We keep hearing the same thing from shops that make worktops, doors and metal panels: two people lift every sheet on and off the machines, and backs are suffering. I'd like us to build a pneumatic manipulator with vacuum cups that one person can roll to a station, set up, and use to float a flat, airtight panel of up to 75 kg into place by hand. Panels start at about 500 x 800 mm. It has to pick and place from 0.8 to 1.8 m out from its centre, with the gripped face anywhere from 250 mm to 1.2 m off the floor (low loads only clear of its own base, of course), and swing round as often as the operator likes. Lifting at 0.4 m/s is plenty, and steering shouldn't take more than about 50 N.

These shops have 1.4 m aisles and pipes at 2.9 m, and we can't fix anything to the building. Keep it under 500 kg for the delivery truck's tail lift. There's compressed air at 0.7 MPa on a G1/2 connection, good for 450 Nl/min, but no power at the stations, so no electrics at all. The panel must stay level even when it's gripped a bit off centre.

Safety matters more than speed. If the air fails, the panel has to stay on for at least 4 minutes and the operator must still be able to put it down. Nobody should be able to drop a hanging panel by pressing the wrong button, or tip the machine over by turning up a pressure. We'd sell about 120 a year, and I want parts and labour under €9,000 each. Processes and suppliers are up to you.

# The design

**What 75 kg at arm's length asks for**

The panel weighs 736 N. I size the arm for 2.0 m, a little past the 1.8 m asked. The load then hangs 1.45 m outside a jack line 0.55 m from the centre, which gives 75 × 1.45 = 109 kg·m of tipping moment before the arm's own weight. The base therefore has to be heavy and low, yet the whole machine must stay under 500 kg. The other hard case is feel: with 50 N at the hand, friction matters as much as strength.

**An arm that separates up from out**

A rope balancer on a jib is cheap, but the panel swings and tilts when it is gripped off centre. A carriage on a tall column needs about 1 m of guide, and at 1.8 m the load puts 1.3 kN·m on that carriage, so friction spoils the float.

I choose a pantograph. The rear link's foot slides only up and down, and the front link's foot only in and out. At a ratio of 8, the hand moves 8 times the front foot's travel and 7 times the rear foot's. Slides of 165 and 172 mm give 1,320 mm of reach and 1,204 mm of height. A ratio of 5 would need 264 and 301 mm and a bigger head. At 12, the load alone would ask 11 × 736 = 8.1 kN of the lift.

The rear link is 1,296 mm between pins and the boom 1,552 mm. With the rear link upright, the top of the elbow stands about 2.57 m above the floor.

**Lift by one cylinder in tension**

The load needs 7 × 736 = 5.15 kN at the rear foot, and the arm's weight about 1.8 kN more. A 160 mm bore with a 40 mm rod has 188 cm², so 6.95 kN takes 0.37 MPa. A 125 mm bore would need 0.63 MPa, above the 0.5 MPa I regulate to. Air above the piston pulls the rod down, so the rod cannot buckle. A PTFE ring in a honed bore keeps friction low.

A safety valve sealed at 0.42 MPa caps the pull at 7.9 kN, or about 89 kg at the cups, whatever the knobs say. A spring-applied lock of 9 kN grips the rod when air is lost.

At 70 mm/s the cylinder takes 79 l/min at 0.37 MPa, about 370 Nl/min.

**Keeping the hand force down**

Plain bushes at the main pivots would cost too much effort: at an estimated worst load of 14 kN, a 20 mm pin with a friction coefficient of 0.1 resists with 14 N·m, or 9 N at the end of the boom. Six of them could use up the 50 N. Each main pivot gets two sealed double-row ball bearings, good for 19 kN a pair. The lightly loaded levelling rods keep bronze bushes, and the short links that tie the front foot to the rear link turn on one at that foot.

Both feet run on 47 mm track rollers between hardened C45 rails 270 mm long. Precision linear guides would also work, but the cost aim favours ground bars and bought rollers. Two 63 mm cylinders beside the links pull with 2 × 0.98 kN at 0.35 MPa to offset the links' weight as they lean.

**Links, head and a level wrist**

The boom is 70 × 50 × 4 mm tube in S355. Where its cheeks end, the load's moment is 736 N × 1.24 m = 915 N·m, a little under 60 MPa. The links have 3 mm walls. Bearing seats are bored after welding, since weld pull would spoil finished ones.

Two levelling rods, from crosshead to elbow plate and from there to wrist, keep the wrist upright without an actuator. The crosshead must not tilt, so it has four rollers of its own.

The head is two 12 mm side plates bolted to a 20 mm floor. Dowel holes are reamed through the mating pieces together, because separately drilled holes would not line up.

**Slewing without a hose to wind up**

Air enters through a rotary union and a hollow spindle, so turning has no stop. Two 30212 taper roller bearings have their middles 168 mm apart. An estimated tilt of 2 kN·m puts about 12 kN on each.

Their housing is sand-cast iron. Turned from a solid bar 238 mm across and 230 mm long, it would start at 80 kg; at 120 a year and this price, a pattern and core are the better spend. A spring-applied brake of 250 N·m holds 125 N at full reach.

**A base that is its own ballast**

The deck is a 1,000 mm square of 20 mm plate, 144 kg on its own. It rolls on four 150 mm castors and works on four jacks on a 1,100 mm square, which can go 20 mm below the wheels to level it.

**Gripping, and letting go only on a support**

Four 150 mm cups at -50 kPa hold 3.5 kN, 4.8 times the load. Their centres are 232 × 540 mm apart, so they cover 382 × 690 mm. An ejector evacuates two 1.75 l tanks.

While two buttons, 280 mm apart, are both held, the lift cylinder bleeds and any load sinks. The cups release only if two opposite cups are also pushed up by 8 mm, onto plunger valves, which needs a support under the panel. If vacuum fades to -40 kPa, a whistle sounds and the brakes set. Two joined air tanks of 1.75 l keep the whistle and the lowering alive without supply. A valve shuts the whistle off at 0.35 MPa, so that it cannot use up the air for lowering.

**How the pieces are made**

Flat parts are laser-cut, tubes sawn and welded, pins cut from ground shafting, and spacers turned from free-cutting bar. The front panel and the covers are folded sheet. Cylinders for the links, rod locks, valves, cups and castors are bought.

**Hoses**

One 16 mm multi-tube carries vacuum, reserve air and signals. It runs up the rear link and down inside the boom, with slack loops in the head and at the wrist, and enters and leaves the drop tube through grommets.

**Assembly and service**

The pedestal goes on the deck, then the slew unit, the head floor and the far side plate. The lift cylinder and the pinned linkage go in from the open near side before the second plate closes the head. Boom, wrist, lifter, valves and covers follow.

The brake disc is in two halves that slide out sideways. Its screws are reached through a 16 mm hole in the head floor and spindle flange, which is turned over each in turn. A hatch in the column opens on the union, and the slew nut is reached from below through the deck.

**Check against the brief**

- Load, 75 kg: to be tested. With friction and acceleration the lift needs an estimated 7.6 kN of its 7.9 kN, a thin margin.
- Reach, 0.8 to 1.8 m: met, 0.68 to 2.0 m, but a panel deeper than about 0.95 m along the arm must stay further out to clear the head's knobs; at 0.8 m the limit is about 1.2 m.
- Height, 250 mm to 1.2 m: met, 185 to 1,389 mm. Fully in and down, the cups land on the deck.
- Endless turning: met, as neither spindle nor union has a stop, but close in, a panel must be lifted over the push handle, whose top is at 918 mm.
- Panels from 500 × 800 mm: met, the cups cover 382 × 690 mm.
- Aisle 1.4 m: met, 1.19 m over jack feet and handle, with the arm drawn in and pointing along the aisle.
- Pipes at 2.9 m: met, about 2.6 m with the jacks fully down.
- Mass under 500 kg: estimated at 380 kg, perhaps up to 435 kg; to be weighed, and one person's push on it to be tested.
- Tipping: estimated at 118 kg at full reach on the jacks, against the 89 kg cap; to be tested. On its wheels, 0.375 m from the centre when they trail inward, it tips with (118 × 1.45 - 380 × 0.175) / 1.625 = 64 kg: not met. A valve must keep air from the head until all four jacks are wound down below the wheels. How it feels each jack's load on an uneven floor has to be worked out.
- Steering under 50 N, 0.4 m/s and 450 Nl/min: estimated at under 40 N, 0.49 m/s and about 370 + 45 for the ejector = 415 Nl/min at peak; to be tested with the oil cylinder asked for below.
- Level panel: to be tested. The levelling rods keep the wrist upright, but how far the arm twists under an off-centre panel is not known.
- G1/2 air, no electrics: met, with a G1/2 inlet socket and valves worked only by air, vacuum, hand or the push of a cup.
- Hold for 4 minutes: 4.2 l falling by 63 kPa absorbs 2.65 Nl, or 5.3 min at a leak of 0.5 Nl/min. To be tested on real panels.
- Lowering without supply: to be tested. The whistle draws 2 Nl/min from the same air, and with a single tank lowering would have to start within about 80 s of it. From -40 kPa, where it starts, to -12 kPa, where I count the panel as lost, 4.2 l absorb 1.18 Nl, or 2.4 min at the same leak. Between 0.5 and 0.35 MPa the two tanks give it 3.5 × 1.5 = 5.25 Nl, or 2.6 min. Then its valve shuts, and 3.5 × 0.5 = 1.75 Nl are left over 0.3 MPa for a lowering that takes 0.6 Nl. On a tighter panel the whistle stops before the vacuum is gone, but the lowering keeps its air. Nothing audible then warns of the drop: a reserve that outlasts the vacuum, or an alarm that needs no air, has to be worked out.
- No drop by a wrong button: met by the plunger valves, which need two opposite cups pushed up by 8 mm, while a hanging panel pulls them down.
- €9,000: not costed; parts and labour have to be priced for 120 a year before release. The casting, plain rollers, laser-cut plate and passive wrist serve it.

Known weak spots: if a panel tears off, the ring may still jump about 160 mm before the lock bites, an estimate to be measured. An oil cylinder in line below the lift piston, where it cannot tilt the crosshead, must stop it sooner, with a valve that shuts when the rise passes working speed. Below that speed it must run almost free, as 70 N of drag adds 10 N at the hand and takes a quarter of the lift's spare 0.3 kN. Its bore, its valve and a sealed way through the bottom cap have to be worked out. The head is open on top, and the rear rod closes to about 18 mm from its link when the arm is in and up. Both can pinch. The head needs a bellows over its top, and the rear link a guard that encloses the rod. Still to be worked out are a bellows that follows every lean of the links without dragging at the hand, and a new way for the tubes that leave the rod for the link cylinders, since the guard would meet them.

**What can still tip, drop, jump or pinch**

The model that follows has none of the changes asked for above. Each keeps someone from being hurt, so all of them hold up its release.

design.py (build123d, millimetres) builds the pieces and their assembly, and ends with product, the parts list, where each made piece names the folder of its shop programs. Its other words: bodies: what moves as one, the first standing still; joins: how the copies of a body hold; joints: a tree, each at 0 in the pose drawn; stops: copies that meet at the end of a range; loops: pins that close a linkage; followers: pushed along until they touch; springs: their two ends; cables: drawn only; order: each copy with the way it comes from, and how far; show: about six seconds of the product at work; carries: the load of its use; yearly: how many are made in a year; spec: the ratings, loads, sizes and flows of such a product; drives: what moves each axis; tools: tool points with their payload; tolerances: datums, sizes and fits that matter, by piece. Part 1 of 5:

FILE: design.py
"""Mobile air-balanced pantograph manipulator with a four-cup vacuum lifter, rated 75 kg."""
import math

from build123d import *


def polar(length, angle):
    return Vector(length * math.cos(math.radians(angle)), length * math.sin(math.radians(angle)))


# ---------------------------------------------------------------- threads and fits
G14, G12 = 13.157, 20.955  # ISO 228 pipe threads G1/4, G1/2
PITCH = {4: 0.7, 5: 0.8, 6: 1, 8: 1.25, 10: 1.5, 12: 1.75, 16: 2, 20: 2.5, 24: 3, G14: 1.337, G12: 1.814}
CORE = {4: 3.3, 5: 4.2, 6: 5, 8: 6.8, 10: 8.5, 12: 10.2, 16: 14, 20: 17.5, 24: 21, G14: 11.8, G12: 19.1}
FINE = 1.5  # pitch of the fine threads from M16 to M25
CLEAR = {4: 4.5, 5: 5.5, 6: 6.6, 8: 9, 10: 11, 12: 13.5, 16: 17.5}
SINK = 2.24  # ISO 10642 head, in diameters
LEAD = 0.5  # lead-in chamfer
EDGE_BREAK = 0.3  # on the cut edges of plates and covers that a hand or a hose meets
PRESS = 0.04  # slew bearings' cups, steel bushes, stop pin
SLIP = 0.02  # the slew spindle in its cones: the load turns with them
BUSH_PRESS, GLAND_PRESS, BUSH_RUN = 0.06, 0.08, 0.1  # bronze bushes; pressing takes up about half of their play
SNUG = 0.02  # ball bearings in their seats
RUN = 0.06  # bought eyes on their studs

# ---------------------------------------------------------------- pantograph, in side view (x, height)
RATIO, REAR, BOOM = 8, 1296, 1552
LINK_ANGLE, BOOM_ANGLE = 115.4, 17.5
HEEL, SHORT = REAR / RATIO, BOOM / RATIO
FRONT = REAR - HEEL
A = Vector(275, 1075)  # rear link's foot, over the lift cylinder
B = A + polar(HEEL, LINK_ANGLE)  # short links on the rear link
C = B - polar(SHORT, BOOM_ANGLE)  # front link's foot
E = A + polar(REAR, LINK_ANGLE)  # elbow
D = E - polar(SHORT, BOOM_ANGLE)  # front link on the boom
W = E - polar(BOOM, BOOM_ANGLE)  # wrist
REAR_CRANK, TOP_CRANK = Vector(97, 32), Vector(-82, 84)  # levelling rods, from their main pins
PEAK, LEADER = Vector(0, 165), Vector(-76, 0)  # on the carriage, from C: the slim cylinders' feet, and the leading axle
STUD_DOWN = 95  # pull rod's stud, down the front fork
P = C + PEAK  # plumb over C, so that a steady pull offsets the links' weight at any lean
S = D - polar(STUD_DOWN, LINK_ANGLE)
SLIM_LENGTH, SLIM_ANGLE = (S - P).length, math.degrees(math.atan2((S - P).Y, (S - P).X))
REACH, LIFT, SWIVEL = (-23, 142), (-60, 112), 150  # travel of C, of A and of the swivel; fully in, 100 mm are left for a hand between ring and head

# ---------------------------------------------------------------- base
BASE_TURN = -68
DECK, DECK_T, DECK_TOP, DECK_CORNER = 1000, 20, 215, 55
DECK_HOLE = 310  # under the pedestal, for the supply hose and the slew nut's socket
INLET_BAR, INLET_L, INLET_DOWN, INLET_Y = (60, 30), 30, 42, 445  # socket for the air supply, under the deck
RIM_W, RIM_H = 15, 15  # the deck's deep edge is a welded rim
LUG_W, LUG_T, LUG_DOWN, JACK_AT = 72, 20, 6, 550
LUG_ROOT, JACK_R = (DECK - DECK_CORNER) / math.sqrt(2), JACK_AT * math.sqrt(2)
FOOT_D, FOOT_RIM, FOOT_BOSS, FOOT_H, JACK_LENGTH, JACK_FROM = 82, 9, 36, 22, 220, 5
JACK_LEVEL, JACK_KEY = 20, 10  # a jack goes so far below the wheels; its hexagon socket
CASTOR_AT, CASTOR_H, CASTOR_TRAIL, CASTOR_TURN = 420, 193, 45, 198
CASTOR_PLATE, CASTOR_T, CASTOR_HOLES, WHEEL_D, WHEEL_W, WHEEL_CORE = 104, 6, 78, 150, 42, 112
HANDLE_D, HANDLE_WALL, HANDLE_VENT, HANDLE_R, HANDLE_X, HANDLE_Y = 35, 2, 20, 90, 420, 465
HANDLE_KNEE, HANDLE_TOP, HANDLE_LEAN = 650, 900, 24

# ---------------------------------------------------------------- pedestal and slew bearing
FLANGE_T, FOOT_FLANGE, FOOT_PCD, FOOT_HOLE = 20, 410, 360, 136
COLUMN_D, COLUMN_WALL, COLUMN_H = 152.4, 5, 280
HAND_D, HAND_UP, HAND_TURN = 84, 205, 135  # hand hole at the rotary union
HATCH_T, HATCH_H, HATCH_ANGLE, HATCH_SCREWS = 2, 124, 76, (-52, 52)  # its cover
UNION_W, STAY_T, STAY_W, STAY_UP = 36, 5, 56, 225  # a fork on the hatch keeps the union's housing from turning, and comes away with it to clear the slew nut
EXTENSION_L = 40  # brings the union down to the hand hole
ROTOR_D, ROTOR_L, ROTOR_COLLAR_D, ROTOR_COLLAR_L, UNION_GAP = 18, 30, 26, 8, 0.1
GUSSET_T, GUSSET_W, GUSSET_H, GUSSET_TOE, GUSSET_NECK, GUSSET_KNEE, GUSSET_R, SNIPE = 12, 100, 170, 28, 28, 120, 150, 10
MID_FLANGE, MID_PCD, SPIGOT_D, SPIGOT_H = 238, 196, 126, 5
COLUMN_Z = DECK_TOP + FLANGE_T
HOUSING_Z = COLUMN_Z + COLUMN_H + FLANGE_T
HOUSING_H, HOUSING_FOOT_D, HOUSING_TOP_D, HOUSING_CORE = 225, 144, 138, 100
RIB_T, RIB_FOOT, RIB_TOP, ROOT_R, SPOT_D, SPOT_DEEP = 14, 108, 75, 3, 28, 2
TAPER_D, TAPER_OD, TAPER_T = 60, 110, 23.75  # 30212 taper roller bearing
LOWER_SEAT, UPPER_SEAT, SHOULDER_H, HOUSING_HOLLOW = 45, 189, 8, 116  # shoulders in the housing, over its flange, and the cored room between
SEAL_D, SEAL_T = 80, 10
SLEW_GREASE, GREASE_TAP = (LOWER_SEAT + 5, UPPER_SEAT + 22), 8  # a nipple over each bearing, above the hatch
NILOS_D, NILOS_T = 105, 0.3  # keeps the grease in the lower bearing
DISC_D, DISC_T, DISC_PCD, DISC_HOLE = 190, 6, 124, 84
DISC_SPLIT, KEY_WAY_D, KEY_WAY_TURN = 0.5, 16, 135  # the disc's halves slide out sideways; the head is slewed until a way through floor and spindle stands over each screw
DISC_Z = HOUSING_Z + HOUSING_H
SPINDLE_FLANGE, SPINDLE_FLANGE_T, SPINDLE_PCD, SPINDLE_PILOT, SPINDLE_THREAD, SLEW_NUT_H = 124, 16, 100, 50, 20, 15.7
CALIPER_X, CALIPER_HOLES = 122, 40

# ---------------------------------------------------------------- head
INNER, SIDE_T = 87, 12
OUTER = INNER + SIDE_T
NOSE, TAIL, CHIN, BROW, CROWN, CROWN_X, BELLY, BELLY_X = -160, 425, 778, 1181, 1290, 200, 845, 156
WINDOW, HOSE_WINDOW, GUIDE_WINDOW = (-110, 205, 935, 1070), (-100, 150, 842, 898), (335, 380, 930, 1240)
WINDOW_R = 20
FLOOR_Z, FLOOR_T, FLOOR_FRONT, FLOOR_REAR, FLOOR_BOLTS = 785, 20, -158, 152, (-142, 60, 132)
FLOOR_DOWELS, DOWEL_D, DOWEL_L = (-110, 105), 10, 30  # they carry the arm's moment from the side plates into the floor
BAR_D, BARS = 28, ((-142, 1105), (385, 870))
ROLLER_D, ROLLER_W, ROLLER_PLAY, GUIDE_DOWN = 47, 25, 0.5, 55  # NATR20 track rollers
RAIL_L, RAIL_W, RAIL_H, RAIL_SCREWS, RAIL_DOWELS = 270, 20, 25, (-90, 0, 90), (-45, 45)
RAIL_OFF = (ROLLER_D + ROLLER_PLAY + RAIL_W) / 2
GUIDES = [(42, C.Y, 0), (A.X, 1074, 90)]  # middles of the reach and lift guides
RAILS = [(GUIDES[0][0], C.Y - RAIL_OFF, 0), (58, C.Y + RAIL_OFF, 180)] + [(A.X + s * RAIL_OFF, GUIDES[1][1], 180 - 90 * s) for s in (-1, 1)]
STRIP_L, STRIP_W, STRIP_T, GLUE_T = 282, 47, 1, 0.1  # hard strips between the rails, on which the axles' pads slide
BLOCK_L, BLOCK_H, BLOCK_HOLES, BUFFER_D, BUFFER_H, BUFFER_UP = 44, 32, 28, 30, 15, 17  # the lift's buffers
BLOCK_OFF = ROLLER_D / 2 + BUFFER_H + RAIL_W / 2
BLOCKS = [(A.X, A.Y + LIFT[0] - GUIDE_DOWN - BLOCK_OFF, 90), (A.X, A.Y + LIFT[1] + BLOCK_OFF, 270)]
ABSORBER_D, ABSORBER_L, ABSORBER_COLLAR, ABSORBER_STROKE, PLUNGER_D = 25, 34, 10, 8, 10  # the reach's shock absorbers: a pair takes 40 J in 64 mm at the hand
HOLDER_L, HOLDER_HOLES = 58, 38  # their blocks
HOLDER_OFF = ROLLER_D / 2 + ABSORBER_COLLAR + RAIL_W / 2
HOLDERS = [(C.X + LEADER.X + REACH[0] - HOLDER_OFF, C.Y, 0), (C.X + REACH[1] + HOLDER_OFF, C.Y, 180)]
REACH_LOCK, REACH_LOCK_AT, REACH_LOCK_SCREWS = (70, 44), Vector(-45, BARS[0][1] - C.Y), (-24, 24)  # between the carriage plates, from C
LOCK_ROD_D, LOCK_ROD_L, LOCK_EYE_R, LOCK_EYE_HOLE, LOCK_EYE_END, LOCK_EYE_TAP = 20, 262, 19, 28.5, 40, 16  # its rod floats on the front cross bar
LOCK_EYE_FLOAT, LOCK_EYE_H, LOCK_EYE_CORNER = 3, 52, 8  # up and down in a slot; rocking in its rails, the carriage moves the eye by 2
PANEL_T, PANEL_R, PANEL_TOP, PANEL_EDGE, PANEL_SCREW_X, PANEL_SCREWS = 2, 2, 1148, -128, -148, (833, 871, 1060, 1130)
KNOB_Y, KNOB_Z, KNOB_HOLE, TOGGLE_Z, TOGGLE_HOLE = 35, 862, 28.5, 919, 12.5
REAR_SCREWS = (895, 1010, 1067, 1257)
SLOT_HALF, SLOT_Z = 68, 1040  # rear link and rod lean out through this slot, 25 mm clear of its edges
COVER_T, COVER_R, COVER_DEPTH, COVER_LIP, COVER_RELIEF = 1.5, 1.5, 101, 20, 1
COVER = [(-126, 830), (116, 830), (116, 886), (374, 886), (374, 1284), (198, 1284), (-126, 1177)]
COVER_SCREWS = [(-108, 818), (96, 818), (386, 910), (386, 1260)]
COVER_HOLES, COVER_HOLE_D, COVER_HOLE_OUT = (-5, 40, 85), 18, 51
TRIM_T, TRIM_LIP = 1.5, 4  # edge trim where hoses pass
VALVE_PLATE, VALVE_T, VALVE_SCREWS = (-90, 190, 905, 1100), 6, [(x, z) for x in (-78, 178) for z in (917, 1088)]  # the valves' screws end 1 short of its other face
LOGIC = (64, 30, 25)  # small air-piloted valves
VALVES = {"amplifier": (110, 1030, 70, 70, 55), "selector": (-5, 1045, *LOGIC), "arm": (-5, 975, 44, 44, 40)}  # x, height, size
EJECTOR, LOGIC_COLUMNS = (90, 30, 25), (-40, 60, 150)
LOGIC_ROWS = {956: ("Trip valve", "Ejector", "Overspeed valve"), 1000: ("Run valve", "Cut-off valve", "Lowering valve"), 1044: ("Shuttle valve", "Unlock gate", "Lowering gate")}  # on the plate's back
INNER_VALVES = {name: (x, z, *(EJECTOR if name == "Ejector" else LOGIC)) for z, row in LOGIC_ROWS.items() for x, name in zip(LOGIC_COLUMNS, row)}
TANK_D, TANK_L, TANK_R, TANK_UP, TANK_HOLES, TANK_LUG = 88, 330, 25, 53, 356, 20
TANKS = [(85, 1146, 0), (312, 1075, -90)]  # x, height, angle: the vacuum tanks under the far cover; the air tank and the reserve tank have the same places under the near one
VALVE_INSET = 7
DISTRIBUTOR_X, DISTRIBUTOR = 95, (26, 130, 24)

# ---------------------------------------------------------------- lift cylinder
BORE, BARREL_D, BARREL_L, ROD_D = 160, 180, 220, 40
CAP, CAP_T, CAP_R, CAP_RECESS, TIE_AT, TIE_D = 190, 39, 12, 4, 78, 16
MOUNT_L, MOUNT_W, MOUNT_T, MOUNT_HOLE, MOUNT_SCREWS = 222, 210, 20, 48, (-103, 103)
CAP_TOP, RECESS_D = BELLY - MOUNT_T, BARREL_D + 0.2
BARREL_Z = CAP_TOP - CAP_T + CAP_RECESS - BARREL_L
GROOVE_D, GROOVE_W, GROOVE_H, PORT_R, PORT_D, PORT_UP = 168.4, 4.2, 2.3, 58, 14, 18  # face seal and port
GLAND_D, ROD_SEAL_D, ROD_SEAL_T, SEAL_SEAT_T = 46, 52, 7, 7.2
GLAND_RUN, CHROME, BACK_T, BACK_PILOT, BACK_RUN = 0.14, 0.02, 4, 10, 0.3  # pressed in, the bush has 0.08 of play on the chromed rod; a ring backs the seal and centres the flange
PISTON_D, PISTON_T, PISTON_GAP, PISTON_POCKET, PISTON_POCKET_H = 159, 28, 10, 54, 16
PISTON_Z = BARREL_Z + PISTON_GAP - LIFT[0]
RING_GROOVE, RING_GROOVE_W, RING_AT, GLIDE_T, BAND_GROOVE, BAND_W, BAND_AT = 147.2, 6.5, 17, 2, 157, 10, 3  # an O-ring presses a PTFE ring on the bore
LIFT_LOCK, LIFT_LOCK_SCREWS, LIFT_LOCK_PILOT, WIPER_T = (150, 104, 53), [(x, y) for x in (-60, 60) for y in (-36, 36)], 8, 7  # on the flange, round the rod
SOCKET_D, SOCKET_HEAD, SOCKET_NECK, SOCKET_H, SOCKET_DOWN, SOCKET_FLOAT = 50, 12, 34, 27, 80, 1  # the rod's button floats in a T-slot of the crosshead
HOOK_W, HOOK_T, HOOK_R, HOOK_PLAY, ROD_THREAD, PEG_D = 50, 14, 5, 0.3, 26, 6  # the whole load hangs on the slot's two lips, so it is milled, with round corners
HOOK_LIP, HOOK_ROOF, HOOK_HEAD, HOOK_NECK = SOCKET_DOWN + SOCKET_HEAD, SOCKET_DOWN - HOOK_PLAY, SOCKET_D / 2 + HOOK_R, SOCKET_NECK / 2 + SOCKET_FLOAT
RELIEF_D, RELIEF_L, ROD_RUN_OUT = 25, 6.5, 5  # the socket's mouth clears the end of the rod's thread
ROD_SHOULDER = A.Y - SOCKET_DOWN - SOCKET_H
TIE_IN, TIE_OUT = 18, 21
FLATS_L, STUD_FLATS = 13, 19  # spanner flats
TIE_L = TIE_IN + 2 * (CAP_T - CAP_RECESS) + BARREL_L + TIE_OUT
FILTER_X, FILTER_OUT, FILTER_SCREWS = 213, 40, (-36, -16)

# ---------------------------------------------------------------- links; layers count from the arm's middle plane
TUBE_W, TUBE_H, FRONT_H, TUBE_WALL, TUBE_R = 50, 70, 50, 3, 6
BOOM_WALL, HOSE_D, HOSE_OFF = 4, 16, 14  # 75 kg add 59 MPa at the boom cheeks' welds; the grey hose, and its place in the rear link
CHEEK_T, CHEEK_R, CHEEK_CORNER = 18, 38, 8
CHEEK_PLATE, CROSSHEAD_PLATE = 20, 25  # as rolled: the cheeks are faced in the welded link, to 86 +-0.05 over both, and the crosshead on both sides
PIN_D, BEARING_D, SEAT_T, SEAT_SHOULDER = 20, 42, 16, 35  # double-row 3004 bearings: a pivot carries up to 14 kN, a pair bears 19 kN
SEAT_D, SEAT_DEEP = BEARING_D - SNUG, SEAT_T + 0.2  # pressed in flush, a pair closes on its spacer before it meets the shoulders: no bolt clamps through the balls
CHEEK_OUT = TUBE_W / 2 + CHEEK_T
BEARING_IN = CHEEK_OUT - SEAT_T
FORK_IN, FORK_T = 45, 8
FORK_OUT = FORK_IN + FORK_T
FORK_L, FORK_KNEE, FORK_ANGLE, FORK_R, FORK_W, FORK_LAP = 250, 142, 20, 10, (68, 82), 200
EYE_L, TUBE_PAST, SPACER_D, SPACER_BORE, SPACER_HOLE = 52, 25, 25, 20.5, 36
COLLAR_D, COLLAR_L, NOSE_D, NOSE_L = 34.2, 5, 26, 0.7  # a spacer's collar rests in the cheek's shoulder until the pin is in, and its nose bears on the inner ring
FORK_PLAY, BUSH_FLANGE = 0.1, 30  # a side, for the boom to enter its forks
BOOM_CHEEK_L, BOOM_SHORT_OF, FOOT_CHEEK_L, REAR_TUBE_FROM = 115, 32, 300, 222
TOE_CHEEK_L, TOE_CHEEK_R, FRONT_TUBE_FROM = 150, 32, 90
PIN_TAP, PIN_SHORT = 22, 0.6  # a pivot's pin is shorter than its stack, so that its screws clamp the inner rings
WASHER_D, BIG_WASHER_D, WASHER_T, PAD_T = 30, 44, 4, 6.6
PAD_WEAR = 1.5  # of bronze over the screw's head
SHIM_T = 1  # behind each roller, picked in steps of 0.1: on the carriage to take up the axle's end play, on the lift to leave the pads 0.6 between the strips
ROLLER_IN = FORK_OUT + SHIM_T
LIFT_AXLE_SHORT = 2  # of its stack, so that the pads always clamp rollers and inner rings
SHORT_R, SHORT_IN, HUB_R, PEAK_R = 24, 16, 32, 20
LEVEL_T, LEVEL_R, LEVEL_HUB_R, ELBOW_BACK, BUSH_D = 20, 25, 35, 8, 24
BAR, BAR_WALL, BAR_R, BAR_SHORT_OF = 30, 2, 4, 82  # rear levelling rod, and the gap of all rod forks
ROD_CHEEK_T, ROD_CHEEK_R, ROD_CHEEK_L, ROD_CHEEK_END = 6, 23, 135, 40
TOP_D, TOP_WALL, TOP_FRONT, TOP_REAR = 27, 2.5, 182, 205  # top rod: tube, and its ends' distances from the pins
NUT_BLOCK_L, NUT_BLOCK_END, EYE_T, EYE_R, EYE_END, EYE_CORNER, EYE_TAP = 45, 145, 25, 22, 130, 12, 30
ADJUSTER_L = 100  # this stud is driven home and jams at the end of the eye's thread, so that its nut locks the tube
PLUG_COLLAR, PLUG_IN, TIP_CONE, TIP_L = 10, 22, 25, 72
SLIM_Y, SLIM_CAP, SLIM_CAP_T, SLIM_FOOT, SLIM_BARREL, SLIM_D, SLIM_TIES = 102, 85, 33, 29, 238, 72, 64
SLIM_TOP = SLIM_FOOT + 2 * SLIM_CAP_T + SLIM_BARREL
PULL_D, PULL_L, PULL_TAP, ROD_END_OUT, ROD_END_L, EYE_W, SLIM_THREAD = 22, 455, 28, 38, 56, 16, 32
BALL_FACE_D, BALL_RING_W = 16, 12  # ISO 12240 series K spherical bearings at both ends of a slim cylinder, since its studs tilt under the pull
SLIM_OUT = SLIM_LENGTH - SLIM_TOP - ROD_END_OUT - PULL_L - 10  # of the piston rod, up to its thread
STUD_D, STUD_PIN, STUD_IN, STUD_OUT, STUD_HOLE = 22, 12, 24, 14, 12.5

# ---------------------------------------------------------------- wrist, swivel, drop tube
WRIST_FRONT, WRIST_REAR, WRIST_DOWN, WRIST_R, WRIST_TOP_R = -112, 22, 91, 23, 24
TOOL_OFF, WRIST_BLOCK, WRIST_BLOCK_H, WRIST_BLOCK_DOWN, WRIST_SCREWS, WRIST_SCREW_UP = 57, 110, 47, 101, (-45, 0, 45), 34
TOOL_X, WRIST_Z = W.X - TOOL_OFF, W.Y - WRIST_BLOCK_DOWN
THRUST_SEAT, THRUST_DEEP, THRUST_T, WRIST_BORE, SWIVEL_NUT_H = 42.5, 18, 11, 30, 10.5  # 51105
SWIVEL_D, SWIVEL_H, SWIVEL_SPIGOT, SWIVEL_SPIGOT_H, SWIVEL_PCD = 80, 58, 54, 6, 66
SWIVEL_PIN, SWIVEL_SEAT, SWIVEL_SEAL, SWIVEL_BORE, SWIVEL_GAP, SWIVEL_BEARING_T = 25, 47, 32, 41, 2, 12  # 6005
GREASE_DEEP = 36  # to the thrust bearing
STOP_R, STOP_D, STOP_L, STOP_SLOT, STOP_DEEP = 32, 10, 20, 11, 7  # a pin in the flange runs in a groove under the housing
TOOL_FLANGE, TOOL_T, TOOL_PCD, TOOL_PILOT = 112, 12, 90, 25
TOOL_Z = WRIST_Z - SWIVEL_H - SWIVEL_GAP - TOOL_T
DROP_D, DROP_WALL, DROP_L, DROP_HOLE, DROP_HOLES = 52, 3, 422, 25, ((378, 165), (58, 100))

# ---------------------------------------------------------------- lifter
LIFTER_TURN = -4.5
LIFTER_Z = TOOL_Z - 2 * TOOL_T - DROP_L
RING_D, RING_WALL, RING_X, RING_Y, RING_R = 25, 1.5, 160, 385, 50
TRAY_T, TRAY_L, BUTTON_AT, BUTTON_HOLE, TRAY_HOSE = 3, 480, ((-115, 140), (-115, -140)), 22.5, (10, -95)
GRIP_AT, GAUGE_AT, GAUGE_D = (-45, -205), (95, -20), 40
MUSHROOM_AT, MUSHROOM_D = (29, 190), 40  # emergency stop
VENT_D, VENT_AT = 3, 30
POST_D, POST_WALL, POST_H = 16, 2.5, 52
MANIFOLD_D, MANIFOLD_H, GALLERY_D = 116, 30, 6
CARRIER_T, CARRIER_HUB, CARRIER_ARM, CARRIER_PAST, CARRIER_FILLET, CARRIER_HOLE, SLOT_L, SLOT_W = 10, 75, 44, 58, 30, 34, 90, 20.5
CUP_AT = Vector(116, 270)
LANDING, LANDING_NECK, LANDING_NOSE, LANDING_OFF, LANDING_SLOT = (24, 28, 20), 24, 11, 32, 35  # a plunger valve stands inboard of two opposite cups, in slots that are so much longer
FEELER_D, FEELER_L, FEELER_OUT, FEELER_GAP = 6, 30, 8, 7  # it opens when its cup is pushed up by 8
CARRIER_Z = LIFTER_Z - TRAY_T - POST_H - MANIFOLD_H - CARRIER_T
SLEEVE_D, SLEEVE_DOWN, SLEEVE_UP, SLEEVE_COLLAR, SLEEVE_COLLAR_T, SLEEVE_POCKET = 22, 38, 26, 30, 4, 34
STEM_D, STEM_TOP_D, STEM_TRAVEL, STEM_IN, STEM_BORE, STEM_TIP, STEM_THREAD = 16, 10, 12, 10, 5, 14, 23
SPRING_D, SPRING_WIRE, SPRING_L, SPRING_FREE, SPRING_COILS = 14, 1, SLEEVE_POCKET - STEM_IN, 30, 5  # 80 N press all four down to the landing valves
CUP_D, CUP_WAIST, CUP_H, CUP_PLATE, CUP_PLATE_H, CUP_BOSS_H = 150, 122, 26, 102, 10, 10
CUP_Z = CARRIER_Z - SLEEVE_DOWN - STEM_TRAVEL - CUP_BOSS_H - CUP_PLATE_H - CUP_H
FEELER_DOWN = CARRIER_Z + CARRIER_T - (CUP_Z + CUP_H + CUP_PLATE_H + FEELER_GAP)
TRAY_UNITS = {"Tool block": (10, -110, 40, 70, 30), "Suction valve": (105, -130, 40, 70, 30), "Vacuum switch": (-100, -45, *LOGIC), "Alarm switch": (-100, 45, *LOGIC),
              "Grip latch": (-20, 115, *LOGIC), "Loss switch": (80, 115, *LOGIC), "Release latch": (100, 50, *LOGIC), "Alarm valve": (-45, 190, *LOGIC)}  # x, y, size
MIN = (Align.CENTER, Align.CENTER, Align.MIN)
MAX = (Align.CENTER, Align.CENTER, Align.MAX)


# ================================================================ sketches and features that many pieces share
def half_section(outside, inside=None, start=0, lead=LEAD):
    """Half section of a turned piece. outside, inside: steps (diameter, length) along z; every outer corner gets a lead-in."""
    def run(steps):
        z, points = start, []
        for d, length in steps:
            points += [Vector(d / 2, z), Vector(d / 2, z := z + length)]
        return points
    rim = run(outside)
    corners = rim + (run(inside) if inside else [Vector(0, start), Vector(0, rim[-1].Y)])[::-1]
    points = []
    for before, at, after in zip(corners[-1:] + corners, corners, corners[1:] + corners[:1]):
        back, on = before - at, after - at
        size = round(min(lead, 0.4 * back.length, 0.4 * on.length), 2)
        points += [at + back.normalized() * size, at + on.normalized() * size] if at.X and size > 0.05 and on.cross(back).Z > 0 else [at]
    with BuildSketch(Plane.XZ) as section:
        Polygon(*points, align=None)
    return section.sketch


def outline(*points, plane=Plane.XZ):
    with BuildSketch(plane) as section:
        Polygon(*points, align=None)
    return section.sketch


def lobes(*rounds):
    """Outline drawn tight round circles (x, y, radius), listed anticlockwise; radius 0 is a corner."""
    points = []
    for (x0, y0, r0), (x1, y1, r1) in zip(rounds, rounds[1:] + rounds[:1]):
        normal = math.degrees(math.atan2(y1 - y0, x1 - x0) - math.acos((r0 - r1) / math.hypot(x1 - x0, y1 - y0)))
        points.append((Vector(x0, y0) + polar(r0, normal), Vector(x1, y1) + polar(r1, normal)))
    with BuildSketch() as shape:
        with BuildLine():
            for (a, b), (c, _) in zip(points, points[1:] + points[:1]):
                Line(a, b)
                if (c - b).length > 1e-6:
                    TangentArc(b, c, tangent=b - a)
        make_face()
    return shape.sketch


def folded(plane, thickness, radius, *points):
    """Section of folded sheet, from the corners of its middle line."""
    with BuildSketch(plane) as section:
        with BuildLine():
            FilletPolyline(*points, radius=radius + thickness / 2)
        trace(line_width=thickness)
    return section.sketch


def cut_edges(sheet, thickness):
    """The edges along the cut rim of a folded sheet, on both of its faces."""
    rim = sheet.faces().filter_by(lambda face: 2 * face.area < thickness * face.outer_wire().length)
    return rim.edges().filter_by(lambda edge: edge.length > 1.01 * thickness)


def box_section(width, height, wall, radius):
    with BuildSketch(Plane.YZ) as section:
        RectangleRounded(width, height, radius)
        RectangleRounded(width - 2 * wall, height - 2 * wall, radius - wall, mode=Mode.SUBTRACT)
    return section.sketch


def window(x0, x1, y0, y1, radius):
    with BuildSketch() as shape:
        with Locations(((x0 + x1) / 2, (y0 + y1) / 2)):
            RectangleRounded(x1 - x0, y1 - y0, radius)
    return shape.sketch


def drill_point(d):
    return d / 2 / math.tan(math.radians(59))


class Drilled(BasePartObject):
    """Blind hole into the face at the current location, ending in the drill's point."""

    def __init__(self, d, depth):
        hole = outline((0, 0), (0, -depth - drill_point(d)), (d / 2, -depth), (d / 2, 0))
        super().__init__(Solid.revolve(hole.face(), 360, Axis.Z), mode=Mode.SUBTRACT)


class Tapped(BasePartObject):
    """Blind thread; its tap drill goes two pitches deeper."""

    def __init__(self, d, depth, pitch=None):
        core, floor = d - pitch if pitch else CORE[d], depth + round(2 * (pitch or PITCH[d]), 1)
        hole = outline((0, 0), (0, -floor - drill_point(core)), (core / 2, -floor), (core / 2, -depth), (d / 2, -depth), (d / 2, 0))
        super().__init__(Solid.revolve(hole.face(), 360, Axis.Z), mode=Mode.SUBTRACT)


class LeadIn(BasePartObject):
    """Chamfer at the mouth of a bore in the face at the current location."""

    def __init__(self, d):
        super().__init__(Solid.make_cone(d / 2, d / 2 + LEAD, LEAD, Plane.XY.offset(-LEAD)), mode=Mode.SUBTRACT)


class Flats(BasePartObject):
    """Two spanner flats across x, from the height z upward."""

    def __init__(self, across, z):
        cuts = [Pos(s * across, 0, z + FLATS_L / 2) * Solid.make_box(across, across, FLATS_L, Plane((-across / 2, -across / 2, -FLATS_L / 2))) for s in (-1, 1)]
        super().__init__(Compound(cuts), mode=Mode.SUBTRACT)


def facing(x, y, z, way):
    """A place on a face that looks along way."""
    return Location(Plane((x, y, z), z_dir=way))


def square(half):
    return [(half, half), (-half, half), (-half, -half), (half, -half)]


def circle_of(pcd, count=4, first=45):
    return [polar(pcd / 2, first + 360 * k / count) for k in range(count)]


def sleeve(d, bore, length, lead=LEAD):
    with BuildPart() as part:
        revolve(half_section([(d, length)], [(bore, length)], lead=lead), Axis.Z)
    return part.part


def stepped(steps, bore, lead=0.3, start=0):
    with BuildPart() as part:
        revolve(half_section(steps, [(bore, sum(length for _, length in steps))], start, lead), Axis.Z)
    return part.part


def round_tube(d, wall, length):
    with BuildPart() as part:
        with BuildSketch():
            Circle(d / 2)
            Circle(d / 2 - wall, mode=Mode.SUBTRACT)
        extrude(amount=length)
    return part.part


def bent_tube(corners, d, wall, radius):
    with BuildPart() as part:
        with BuildLine() as path:
            FilletPolyline(*corners, radius=radius)
        with BuildSketch(Plane(corners[0], z_dir=corners[1] - corners[0])):
            Circle(d / 2)
            Circle(d / 2 - wall, mode=Mode.SUBTRACT)
        sweep(path=path.wire())
    return part.part


def tapped_bar(d, length, thread, depth):
    with BuildPart() as part:
        revolve(half_section([(d, length)], start=-length / 2), Axis.Z)
        with Locations(facing(0, 0, length / 2, (0, 0, 1)), facing(0, 0, -length / 2, (0, 0, -1))):
            Tapped(thread, depth)
    return part.part


# ================================================================ base
def make_deck():
    with BuildPart() as part:
        with BuildSketch() as plan:
            Rectangle(DECK, DECK)
            chamfer(plan.vertices(), DECK_CORNER)
            Circle(DECK_HOLE / 2, mode=Mode.SUBTRACT)
            with Locations((-HANDLE_X, HANDLE_Y), (HANDLE_X, HANDLE_Y)):
                Circle(HANDLE_VENT / 2, mode=Mode.SUBTRACT)  # vents the welded handle
        extrude(amount=DECK_T)
        with Locations(*[facing(p.X, p.Y, 0, (0, 0, -1)) for p in circle_of(FOOT_PCD)]):
            Hole(16 / 2)
            LeadIn(16)  # the threads are open from below
        with Locations(*[facing(x + u, y + v, 0, (0, 0, -1)) for x, y in square(CASTOR_AT) for u, v in square(CASTOR_HOLES / 2)]):
            Tapped(10, 12.5)  # castor bolts
    return part.part


def make_rim_bar():
    end = DECK / 2 - DECK_CORNER
    with BuildPart() as part:
        with BuildSketch():
            Polygon((-end, -RIM_W / 2), (end, -RIM_W / 2), (end + RIM_W, RIM_W / 2), (-end - RIM_W, RIM_W / 2), align=None)
        extrude(amount=RIM_H / 2, both=True)
    return part.part


def make_lug():
    root = LUG_ROOT - JACK_R
    with BuildPart() as part:
        extrude(lobes((root, -LUG_W / 2, 0), (0, 0, LUG_W / 2), (root, LUG_W / 2, 0)), LUG_T)
        Hole(20 / 2)
    return part.part


def make_jack_foot():
    with BuildPart() as part:
        revolve(outline((10, 0), (FOOT_D / 2 - 1, 0), (FOOT_D / 2, 1), (FOOT_D / 2, FOOT_RIM), (FOOT_BOSS / 2, FOOT_H), (10, FOOT_H)), Axis.Z)
    return part.part


HANDLE_OUT = (HANDLE_TOP - HANDLE_KNEE) * math.tan(math.radians(HANDLE_LEAN))
HANDLE_LEG = [Vector(HANDLE_X, 0, DECK_TOP), Vector(HANDLE_X, 0, HANDLE_KNEE), Vector(HANDLE_X, HANDLE_OUT, HANDLE_TOP)]
HANDLE_PATH = HANDLE_LEG + [Vector(-p.X, p.Y, p.Z) for p in HANDLE_LEG[::-1]]


def make_push_handle():
    return bent_tube(HANDLE_PATH, HANDLE_D, HANDLE_WALL, HANDLE_R)


# ================================================================ pedestal
def make_foot_flange():
    with BuildPart() as part:
        Cylinder(FOOT_FLANGE / 2, FLANGE_T, align=MIN)
        Hole(FOOT_HOLE / 2)
        with Locations(*circle_of(FOOT_PCD)):
            Hole(CLEAR[16] / 2)
    return part.part


def make_column():
    with BuildPart() as part:
        add(round_tube(COLUMN_D, COLUMN_WALL, COLUMN_H))
        with Locations(facing(COLUMN_D / 2, 0, HAND_UP, (1, 0, 0))):
            Hole(HAND_D / 2, HAND_D / 2)
        with Locations(*[facing(COLUMN_D / 2, 0, HAND_UP + z, (1, 0, 0)) for z in HATCH_SCREWS]):
            Hole(5 / 2, 2 * COLUMN_WALL)
    return part.part


def make_hatch():
    with BuildPart() as part:
        with BuildSketch(Plane.XZ.rotated((0, 0, -HATCH_ANGLE / 2))):
            with Locations(((COLUMN_D + HATCH_T) / 2, 0)):
                Rectangle(HATCH_T, HATCH_H)
        revolve(axis=Axis.Z, revolution_arc=HATCH_ANGLE)
        with Locations(*[facing(COLUMN_D / 2, 0, z, (1, 0, 0)) for z in HATCH_SCREWS]):
            Hole(CLEAR[5] / 2)
    return part.part


def make_union_stay():
    with BuildPart() as part:
        with BuildSketch():
            add(window(-UNION_W / 2, COLUMN_D, -STAY_W / 2, STAY_W / 2, 2))
            Circle(COLUMN_D / 2, mode=Mode.INTERSECT)
            add(window(-UNION_W, UNION_W / 2 + 3, -UNION_W / 2 - 1, UNION_W / 2 + 1, 2), mode=Mode.SUBTRACT)
        extrude(amount=STAY_T)
    return part.part


def make_inlet_socket():  # G1/2 through
    with BuildPart() as part:
        with Locations((INLET_DOWN - INLET_BAR[0] / 2, 0)):
            Box(*INLET_BAR, INLET_L, align=MIN)
        Hole(G12 / 2)
    return part.part


def make_gusset():
    with BuildPart() as part:
        with BuildSketch():
            with BuildLine():
                Polyline((GUSSET_NECK, GUSSET_KNEE), (GUSSET_NECK, GUSSET_H - 6), (0, GUSSET_H), (0, SNIPE), (SNIPE, 0), (GUSSET_W, 0), (GUSSET_W, GUSSET_TOE))
                RadiusArc((GUSSET_W, GUSSET_TOE), (GUSSET_NECK, GUSSET_KNEE), GUSSET_R)
            make_face()
        extrude(amount=GUSSET_T)
    return part.part


def make_middle_flange():
    with BuildPart() as part:
        Cylinder(MID_FLANGE / 2, FLANGE_T, align=MIN)
        with Locations((0, 0, FLANGE_T)):
            Hole(SPIGOT_D / 2)
            LeadIn(SPIGOT_D)
        with Locations(*circle_of(MID_PCD)):
            Hole(12 / 2)
    return part.part


def housing_radius(z):
    return (HOUSING_FOOT_D + (HOUSING_TOP_D - HOUSING_FOOT_D) * (z - FLANGE_T) / (HOUSING_H - FLANGE_T)) / 2


def housing_body(flange, top=HOUSING_H):
    """The outside of the casting: this half section of the flange, and on it a cone with four drafted ribs."""
    with BuildPart() as part:
        for z in (FLANGE_T, top):
            share = (z - FLANGE_T) / (HOUSING_H - FLANGE_T)
            with BuildSketch(Plane.XY.offset(z)) as section:
                Circle(housing_radius(z))
                for turn in (0, 90):
                    Rectangle(2 * (RIB_FOOT + (RIB_TOP - RIB_FOOT) * share), RIB_T + 8 * (1 - share), rotation=turn)
                fillet(section.vertices(), ROOT_R)
        loft(ruled=True)
        revolve(flange, Axis.Z)
        fillet(part.faces().filter_by(Axis.Z).sort_by(Axis.Z)[-2].inner_wires()[0].edges(), ROOT_R)
    return part.part


def housing_hollow(stock=0):
    """The cored room between the bearings' shoulders, whose bores have this much stock."""
    core, wide, low, high = HOUSING_CORE / 2, HOUSING_HOLLOW / 2, LOWER_SEAT + SHOULDER_H, UPPER_SEAT - SHOULDER_H
    return [(core - stock, low - stock), (wide, low + wide - core), (wide, high - wide + core), (core - stock, high + stock)]


DISC_SCREWS, KEY_WAY = circle_of(DISC_PCD, 8, 22.5), polar(DISC_PCD / 2, KEY_WAY_TURN)
GREASE_WAYS = [facing(*polar(housing_radius(z - 6), HAND_TURN) + Vector(0, 0, z), polar(1, HAND_TURN)) for z in SLEW_GREASE]
GREASE_WAY_L = (HOUSING_FOOT_D - HOUSING_CORE) / 2 + 1


def make_slew_housing():
    with BuildPart() as part:
        add(housing_body(half_section([(SPIGOT_D - 0.2, SPIGOT_H), (MID_FLANGE, FLANGE_T)], start=-SPIGOT_H, lead=1)))
        seat, core = (TAPER_OD - PRESS) / 2, HOUSING_CORE / 2
        revolve(outline((0, -SPIGOT_H), (seat + 1, -SPIGOT_H), (seat, 1 - SPIGOT_H), (seat, LOWER_SEAT), (core, LOWER_SEAT), *housing_hollow(), (core, UPPER_SEAT),
                        (seat, UPPER_SEAT), (seat, HOUSING_H - 1), (seat + 1, HOUSING_H), (0, HOUSING_H)), Axis.Z, mode=Mode.SUBTRACT)
        with Locations(*[(p.X, p.Y, FLANGE_T) for p in circle_of(MID_PCD)]):
            CounterBoreHole(CLEAR[12] / 2, SPOT_D / 2, SPOT_DEEP, FLANGE_T)
        with Locations(*[(p.X, p.Y, HOUSING_H) for p in DISC_SCREWS]):
            Tapped(6, 12)  # brake disc
        with Locations(*GREASE_WAYS):
            Tapped(6, GREASE_TAP)
            Drilled(CORE[6], GREASE_WAY_L)
    return part.part


UPPER_CONE = HOUSING_Z + UPPER_SEAT + TAPER_T
LOWER_CONE = HOUSING_Z + LOWER_SEAT - TAPER_T
SPINDLE_Z = LOWER_CONE - SPINDLE_THREAD + 2
SPINDLE_STEPS = [(TAPER_D - SLIP, UPPER_CONE - SPINDLE_Z), (SEAL_D, FLOOR_Z - SPINDLE_FLANGE_T - UPPER_CONE), (SPINDLE_FLANGE, SPINDLE_FLANGE_T), (SPINDLE_PILOT - 0.06, 12)]
SPINDLE_L = sum(length for _, length in SPINDLE_STEPS)
PIPE_TAP = 16


def turned_spindle():  # M60 x 2 at its foot, G1/2 at both ends of the air way
    with BuildPart() as part:
        revolve(half_section(SPINDLE_STEPS, lead=1), Axis.Z)
        Hole(CORE[G12] / 2)
        with Locations((0, 0, SPINDLE_L), facing(0, 0, 0, (0, 0, -1))):
            Cylinder(G12 / 2, PIPE_TAP, align=MAX, mode=Mode.SUBTRACT)
    return part.part


def make_slew_spindle():
    with BuildPart() as part:
        add(turned_spindle())
        with Locations(*circle_of(SPINDLE_PCD, 8, 22.5)):
            Hole(10 / 2)
        with Locations(KEY_WAY):
            Hole(KEY_WAY_D / 2)
    return part.part


def make_brake_disc():  # one half
    with BuildPart() as part:
        with BuildSketch():
            Circle(DISC_D / 2)
            Circle(DISC_HOLE / 2, mode=Mode.SUBTRACT)
            with Locations((0, (DISC_D + DISC_SPLIT) / 2)):
                Rectangle(2 * DISC_D, DISC_D, mode=Mode.INTERSECT)
        extrude(amount=DISC_T)
        with Locations(*[(p.X, p.Y, DISC_T) for p in DISC_SCREWS if p.Y > 0]):
            CounterSinkHole(CLEAR[6] / 2, 6 * SINK / 2, counter_sink_angle=90)
    return part.part


# ================================================================ head
DISTRIBUTOR_SCREWS = [(DISTRIBUTOR_X, s * (DISTRIBUTOR[1] / 2 - VALVE_INSET)) for s in (-1, 1)]
CALIPER_SCREWS = [(CALIPER_X, s * CALIPER_HOLES / 2) for s in (-1, 1)]


def make_head_floor():
    with BuildPart() as part:
        with BuildSketch():
            with Locations(((FLOOR_FRONT + FLOOR_REAR) / 2, 0)):
                Rectangle(FLOOR_REAR - FLOOR_FRONT, 2 * INNER)
        extrude(amount=FLOOR_T)
        with Locations(facing(0, 0, 0, (0, 0, -1))):
            Hole(SPINDLE_PILOT / 2)
            LeadIn(SPINDLE_PILOT)
        with Locations(*circle_of(SPINDLE_PCD, 8, 22.5)):
            Hole(CLEAR[10] / 2)
        with Locations(*CALIPER_SCREWS):
            Hole(CLEAR[8] / 2)
        with Locations(KEY_WAY):
            Hole(KEY_WAY_D / 2)
        with Locations(*[(x, y, FLOOR_T) for x, y in DISTRIBUTOR_SCREWS]):
            Tapped(5, 13)
        with Locations(*[facing(x, s * INNER, FLOOR_T / 2, (0, s, 0)) for x in FLOOR_BOLTS for s in (-1, 1)]):
            Tapped(12, 21)
        with Locations(*[facing(x, s * INNER, FLOOR_T / 2, (0, s, 0)) for x in FLOOR_DOWELS for s in (-1, 1)]):
            Drilled(DOWEL_D, DOWEL_L - SIDE_T + 3)
    return part.part


def along(places, offsets, turn=0):
    """Points at these offsets along each rail or block (x, height, angle)."""
    return [Vector(x, z) + polar(s, angle + turn) for x, z, angle in places for s in offsets]


FRAME_BOLTS = [(x, FLOOR_Z + FLOOR_T / 2) for x in FLOOR_BOLTS] + list(BARS)
FRAME_DOWELS = [(x, FLOOR_Z + FLOOR_T / 2) for x in FLOOR_DOWELS]
GUIDE_SCREWS = along(RAILS, RAIL_SCREWS) + along(BLOCKS, (-BLOCK_HOLES / 2, BLOCK_HOLES / 2), 90)
HOLDER_SCREWS = along(HOLDERS, (-HOLDER_HOLES / 2, HOLDER_HOLES / 2), 90)
TANK_SCREWS = along(TANKS, (-TANK_HOLES / 2, TANK_HOLES / 2))


def make_side_plate():
    with BuildPart() as part:
        with BuildSketch() as plan:
            Polygon((NOSE, CHIN), (BELLY_X, CHIN), (BELLY_X, BELLY), (TAIL, BELLY), (TAIL, CROWN), (CROWN_X, CROWN), (NOSE, BROW), align=None)
            fillet(plan.vertices(), 6)
            for opening in (WINDOW, HOSE_WINDOW, GUIDE_WINDOW):
                add(window(*opening, WINDOW_R), mode=Mode.SUBTRACT)
        extrude(amount=SIDE_T)
        for d, places in ((CLEAR[12], FRAME_BOLTS), (DOWEL_D, FRAME_DOWELS), (CLEAR[8], GUIDE_SCREWS), (6, along(RAILS, RAIL_DOWELS) + HOLDER_SCREWS + VALVE_SCREWS + TANK_SCREWS),
                          (5, COVER_SCREWS + [(PANEL_SCREW_X, z) for z in PANEL_SCREWS])):
            with Locations(*places):
                Hole(d / 2)
        with Locations(*[facing(A.X + x, BELLY, SIDE_T / 2, (0, -1, 0)) for x in MOUNT_SCREWS]):
            Tapped(6, 12)
        with Locations(*[facing(TAIL, z, SIDE_T / 2, (1, 0, 0)) for z in REAR_SCREWS]):
            Tapped(5, 10)
    return part.part


def make_cross_bar():
    return tapped_bar(BAR_D, 2 * INNER, 12, 22)


def make_rail():  # its +y face is the hardened track
    with BuildPart() as part:
        Box(RAIL_L, RAIL_W, RAIL_H, align=MAX)
        with Locations(*[(x, 0) for x in RAIL_SCREWS]):
            Tapped(8, 15)
        with Locations(*[(x, 0) for x in RAIL_DOWELS]):
            Hole(6 / 2)
    return part.part


def make_wear_strip():
    with BuildPart() as part:
        with BuildSketch():
            RectangleRounded(STRIP_L, STRIP_W, 3)
        extrude(amount=STRIP_T)
    return part.part


def make_buffer_block():
    with BuildPart() as part:
        Box(RAIL_W, BLOCK_L, BLOCK_H, align=MAX)
        with Locations((0, -BLOCK_HOLES / 2), (0, BLOCK_HOLES / 2)):
            Tapped(8, 15)
        with Locations(facing(RAIL_W / 2, 0, -BUFFER_UP, (1, 0, 0))):
            Hole(8 / 2)
    return part.part


def make_absorber_block():  # M25 x 1.5
    with BuildPart() as part:
        Box(RAIL_W, HOLDER_L, BLOCK_H, align=MAX)
        with Locations(*[facing(0, s * HOLDER_HOLES / 2, -BLOCK_H, (0, 0, -1)) for s in (-1, 1)]):
            CounterSinkHole(CLEAR[6] / 2, 6 * SINK / 2, counter_sink_angle=90)
        with Locations(facing(RAIL_W / 2, 0, -BLOCK_H / 2, (1, 0, 0))):
            Hole(ABSORBER_D / 2)
    return part.part

def make_lock_eye():
    r = LOCK_EYE_CORNER
    x, y = LOCK_EYE_R - r, LOCK_EYE_H / 2 - r
    with BuildPart() as part:
        with BuildSketch():
            add(lobes((x, y, r), (-x, y, r), (-x, -y, r), (x, -y, r), (LOCK_EYE_END - 4, -10, 4), (LOCK_EYE_END - 4, 10, 4)))
            SlotCenterToCenter(2 * LOCK_EYE_FLOAT, LOCK_EYE_HOLE, rotation=90, mode=Mode.SUBTRACT)
        extrude(amount=LEVEL_T)
        with Locations(facing(LOCK_EYE_END, 0, LEVEL_T / 2, (1, 0, 0))):
            Tapped(12, LOCK_EYE_TAP)
    return part.part


PANEL_X = NOSE - PANEL_R - PANEL_T  # its outer face


def make_front_panel():
    x, y = PANEL_X + PANEL_T / 2, OUTER + PANEL_T / 2
    with BuildPart() as part:
        extrude(folded(Plane.XY.offset(CHIN), PANEL_T, PANEL_R, (PANEL_EDGE, -y), (x, -y), (x, y), (PANEL_EDGE, y)), PANEL_TOP - CHIN, dir=(0, 0, 1))
        chamfer(cut_edges(part, PANEL_T), EDGE_BREAK)  # brushed on the flat blank
        for d, z in ((KNOB_HOLE, KNOB_Z), (TOGGLE_HOLE, TOGGLE_Z)):
            with Locations(*[facing(x, s * KNOB_Y, z, (1, 0, 0)) for s in (-1, 1)]):
                Hole(d / 2)
        for d, places in ((CLEAR[5], [(PANEL_SCREW_X, z) for z in PANEL_SCREWS]), (CLEAR[12], [FRAME_BOLTS[0], BARS[0]])):
            with Locations(*[facing(u, 0, z, (0, 1, 0)) for u, z in places]):
                Hole(d / 2)
    return part.part


def make_rear_panel():
    with BuildPart() as part:
        with BuildSketch():
            add(window(-OUTER, OUTER, BELLY + 8, CROWN - 6, 4))
            add(window(-SLOT_HALF, SLOT_HALF, SLOT_Z, CROWN + 20, 8), mode=Mode.SUBTRACT)
        extrude(amount=PANEL_T)
        with Locations(*[(s * (INNER + SIDE_T / 2), z) for s in (-1, 1) for z in REAR_SCREWS]):
            Hole(CLEAR[5] / 2)
    return part.part


COVER_WALLS = {0: COVER_LIP, 3: COVER_LIP, 4: 0, 5: 0, 6: 0}  # edges of COVER that are folded, and their lips


def cover_face():
    """Corners of the cover's flat face, inside the bends."""
    lines = []
    for k, (a, b) in enumerate(zip(COVER, COVER[1:] + COVER[:1])):
        way = (Vector(b) - Vector(a)).normalized()
        lines.append((Vector(a) + Vector(-way.Y, way.X) * (COVER_R + COVER_T) * (k in COVER_WALLS), way))
    return [p + u * ((q - p).cross(v).Z / u.cross(v).Z) for (p, u), (q, v) in zip(lines[-1:] + lines, lines)]


def cover_walls():
    """Each wall: where it starts on the face's edge, its direction, its length and its lip."""
    face = cover_face()
    edges = [(face[k], face[(k + 1) % len(face)] - face[k], lip) for k, lip in COVER_WALLS.items()]
    return [(a + run.normalized() * COVER_RELIEF, run.normalized(), run.length - 2 * COVER_RELIEF, lip) for a, run, lip in edges]


def make_near_cover():
    top, out, low = COVER_DEPTH - COVER_T / 2, COVER_R + COVER_T / 2, COVER_T / 2
    with BuildPart() as part:
        extrude(outline(*cover_face(), plane=Plane.XY.offset(COVER_DEPTH)), COVER_T, dir=(0, 0, -1))
        for start, way, length, lip in cover_walls():
            across = Plane(start, x_dir=(way.Y, -way.X, 0), z_dir=-way)
            leg = [(out, low), (out + low + lip, low)] if lip else [(out, 0.5)]
            extrude(folded(across, COVER_T, COVER_R, (-2, top), (out, top), *leg), length, dir=way)
        chamfer(cut_edges(part, COVER_T), EDGE_BREAK)  # brushed on the flat blank
        with Locations(*[(x, z, COVER_T) for x, z in COVER_SCREWS]):
            Hole(6.5 / 2, COVER_T)
        with Locations(*[facing(x, COVER[0][1], COVER_HOLE_OUT, (0, -1, 0)) for x in COVER_HOLES]):
            Hole(COVER_HOLE_D / 2, 2 * COVER_T)
    return part.part


def make_far_cover():
    with BuildPart() as part:
        add(make_near_cover())
        mirror(about=Plane.XY, mode=Mode.REPLACE)
    return part.part


def valve_screws(x, y, w, h, _, lean=1):
    """Two screws on a valve's diagonal, which leans the other way on the back of a plate."""
    return [(x + s * (w / 2 - VALVE_INSET), y + lean * s * (h / 2 - VALVE_INSET)) for s in (-1, 1)]


INNER_SCREWS = [p for valve in INNER_VALVES.values() for p in valve_screws(*valve, lean=-1)]


def make_valve_plate():
    with BuildPart() as part:
        extrude(window(*VALVE_PLATE, 5), VALVE_T)
        with Locations(*VALVE_SCREWS):
            Hole(CLEAR[6] / 2)
        with Locations(*[p for valve in VALVES.values() for p in valve_screws(*valve)], *INNER_SCREWS):
            Hole(5 / 2)
    return part.part


# ================================================================ lift cylinder
MOUNT_SCREW_AT = [(x, s * (INNER + SIDE_T / 2)) for s in (-1, 1) for x in MOUNT_SCREWS]


def make_cylinder_flange():  # the cylinder's pull presses it against the side plates
    with BuildPart() as part:
        with BuildSketch():
            RectangleRounded(MOUNT_L, MOUNT_W, 4)
        extrude(amount=MOUNT_T)
        with Locations(facing(0, 0, 0, (0, 0, -1))):
            Hole(MOUNT_HOLE / 2)
            LeadIn(MOUNT_HOLE)
        for d, places in ((TIE_D, square(TIE_AT)), (CLEAR[6], MOUNT_SCREW_AT), (8, LIFT_LOCK_SCREWS)):
            with Locations(*places):
                Hole(d / 2)
    return part.part


def cap_blank(*ports):
    """An end cap, barrel side up, with G1/2 ports that look along these directions."""
    with BuildPart() as part:
        with BuildSketch():
            RectangleRounded(CAP, CAP, CAP_R)
        extrude(amount=CAP_T)
        with Locations((0, 0, CAP_T)):
            Hole(RECESS_D / 2, CAP_RECESS)
            LeadIn(RECESS_D)
        with BuildSketch(Plane.XY.offset(CAP_T - CAP_RECESS)):
            Circle((GROOVE_D + GROOVE_W) / 2)
            Circle((GROOVE_D - GROOVE_W) / 2, mode=Mode.SUBTRACT)
        extrude(amount=-GROOVE_H, mode=Mode.SUBTRACT)
        with Locations(*square(TIE_AT)):
            Hole(CLEAR[TIE_D] / 2)
        for way in map(Vector, ports):
            with Locations(way * PORT_R + Vector(0, 0, CAP_T - CAP_RECESS)):
                Drilled(PORT_D, CAP_T - CAP_RECESS - PORT_UP)
            with Locations(facing(*way * CAP / 2 + Vector(0, 0, PORT_UP), way)):
                Cylinder(G12 / 2, PIPE_TAP, align=MAX, mode=Mode.SUBTRACT)
                Drilled(CORE[G12], CAP / 2 - PORT_R)
    return part.part


BOTTOM_PORTS = [(0, -1, 0), (0, 1, 0)]  # the exhaust throttle, and opposite it the overspeed valve's line


def make_bottom_cap():
    return cap_blank(*BOTTOM_PORTS)


def make_top_cap():
    with BuildPart() as part:
        add(cap_blank((1, 0, 0)))
        with Locations((0, 0, CAP_T - CAP_RECESS)):
            Hole(GLAND_D / 2)
            LeadIn(GLAND_D)
        with Locations(facing(0, 0, 0, (0, 0, -1))):
            Hole(ROD_SEAL_D / 2, SEAL_SEAT_T + BACK_T)
            LeadIn(ROD_SEAL_D)
        with Locations(*[facing(x, CAP / 2, PORT_UP, (0, 1, 0)) for x in FILTER_SCREWS]):
            Tapped(6, 12)
    return part.part


def make_barrel(stock=0):  # its bore is honed to Ra 0.2
    return sleeve(BARREL_D, BORE - stock, BARREL_L, lead=1)


GLAND_L = CAP_T - CAP_RECESS - SEAL_SEAT_T - BACK_T


def make_gland_bush():
    return sleeve(GLAND_D + GLAND_PRESS, ROD_D + GLAND_RUN, GLAND_L)


def make_gland_ring():
    return stepped([(ROD_SEAL_D - RUN, BACK_T), (MOUNT_HOLE - RUN, BACK_PILOT)], ROD_D + BACK_RUN)
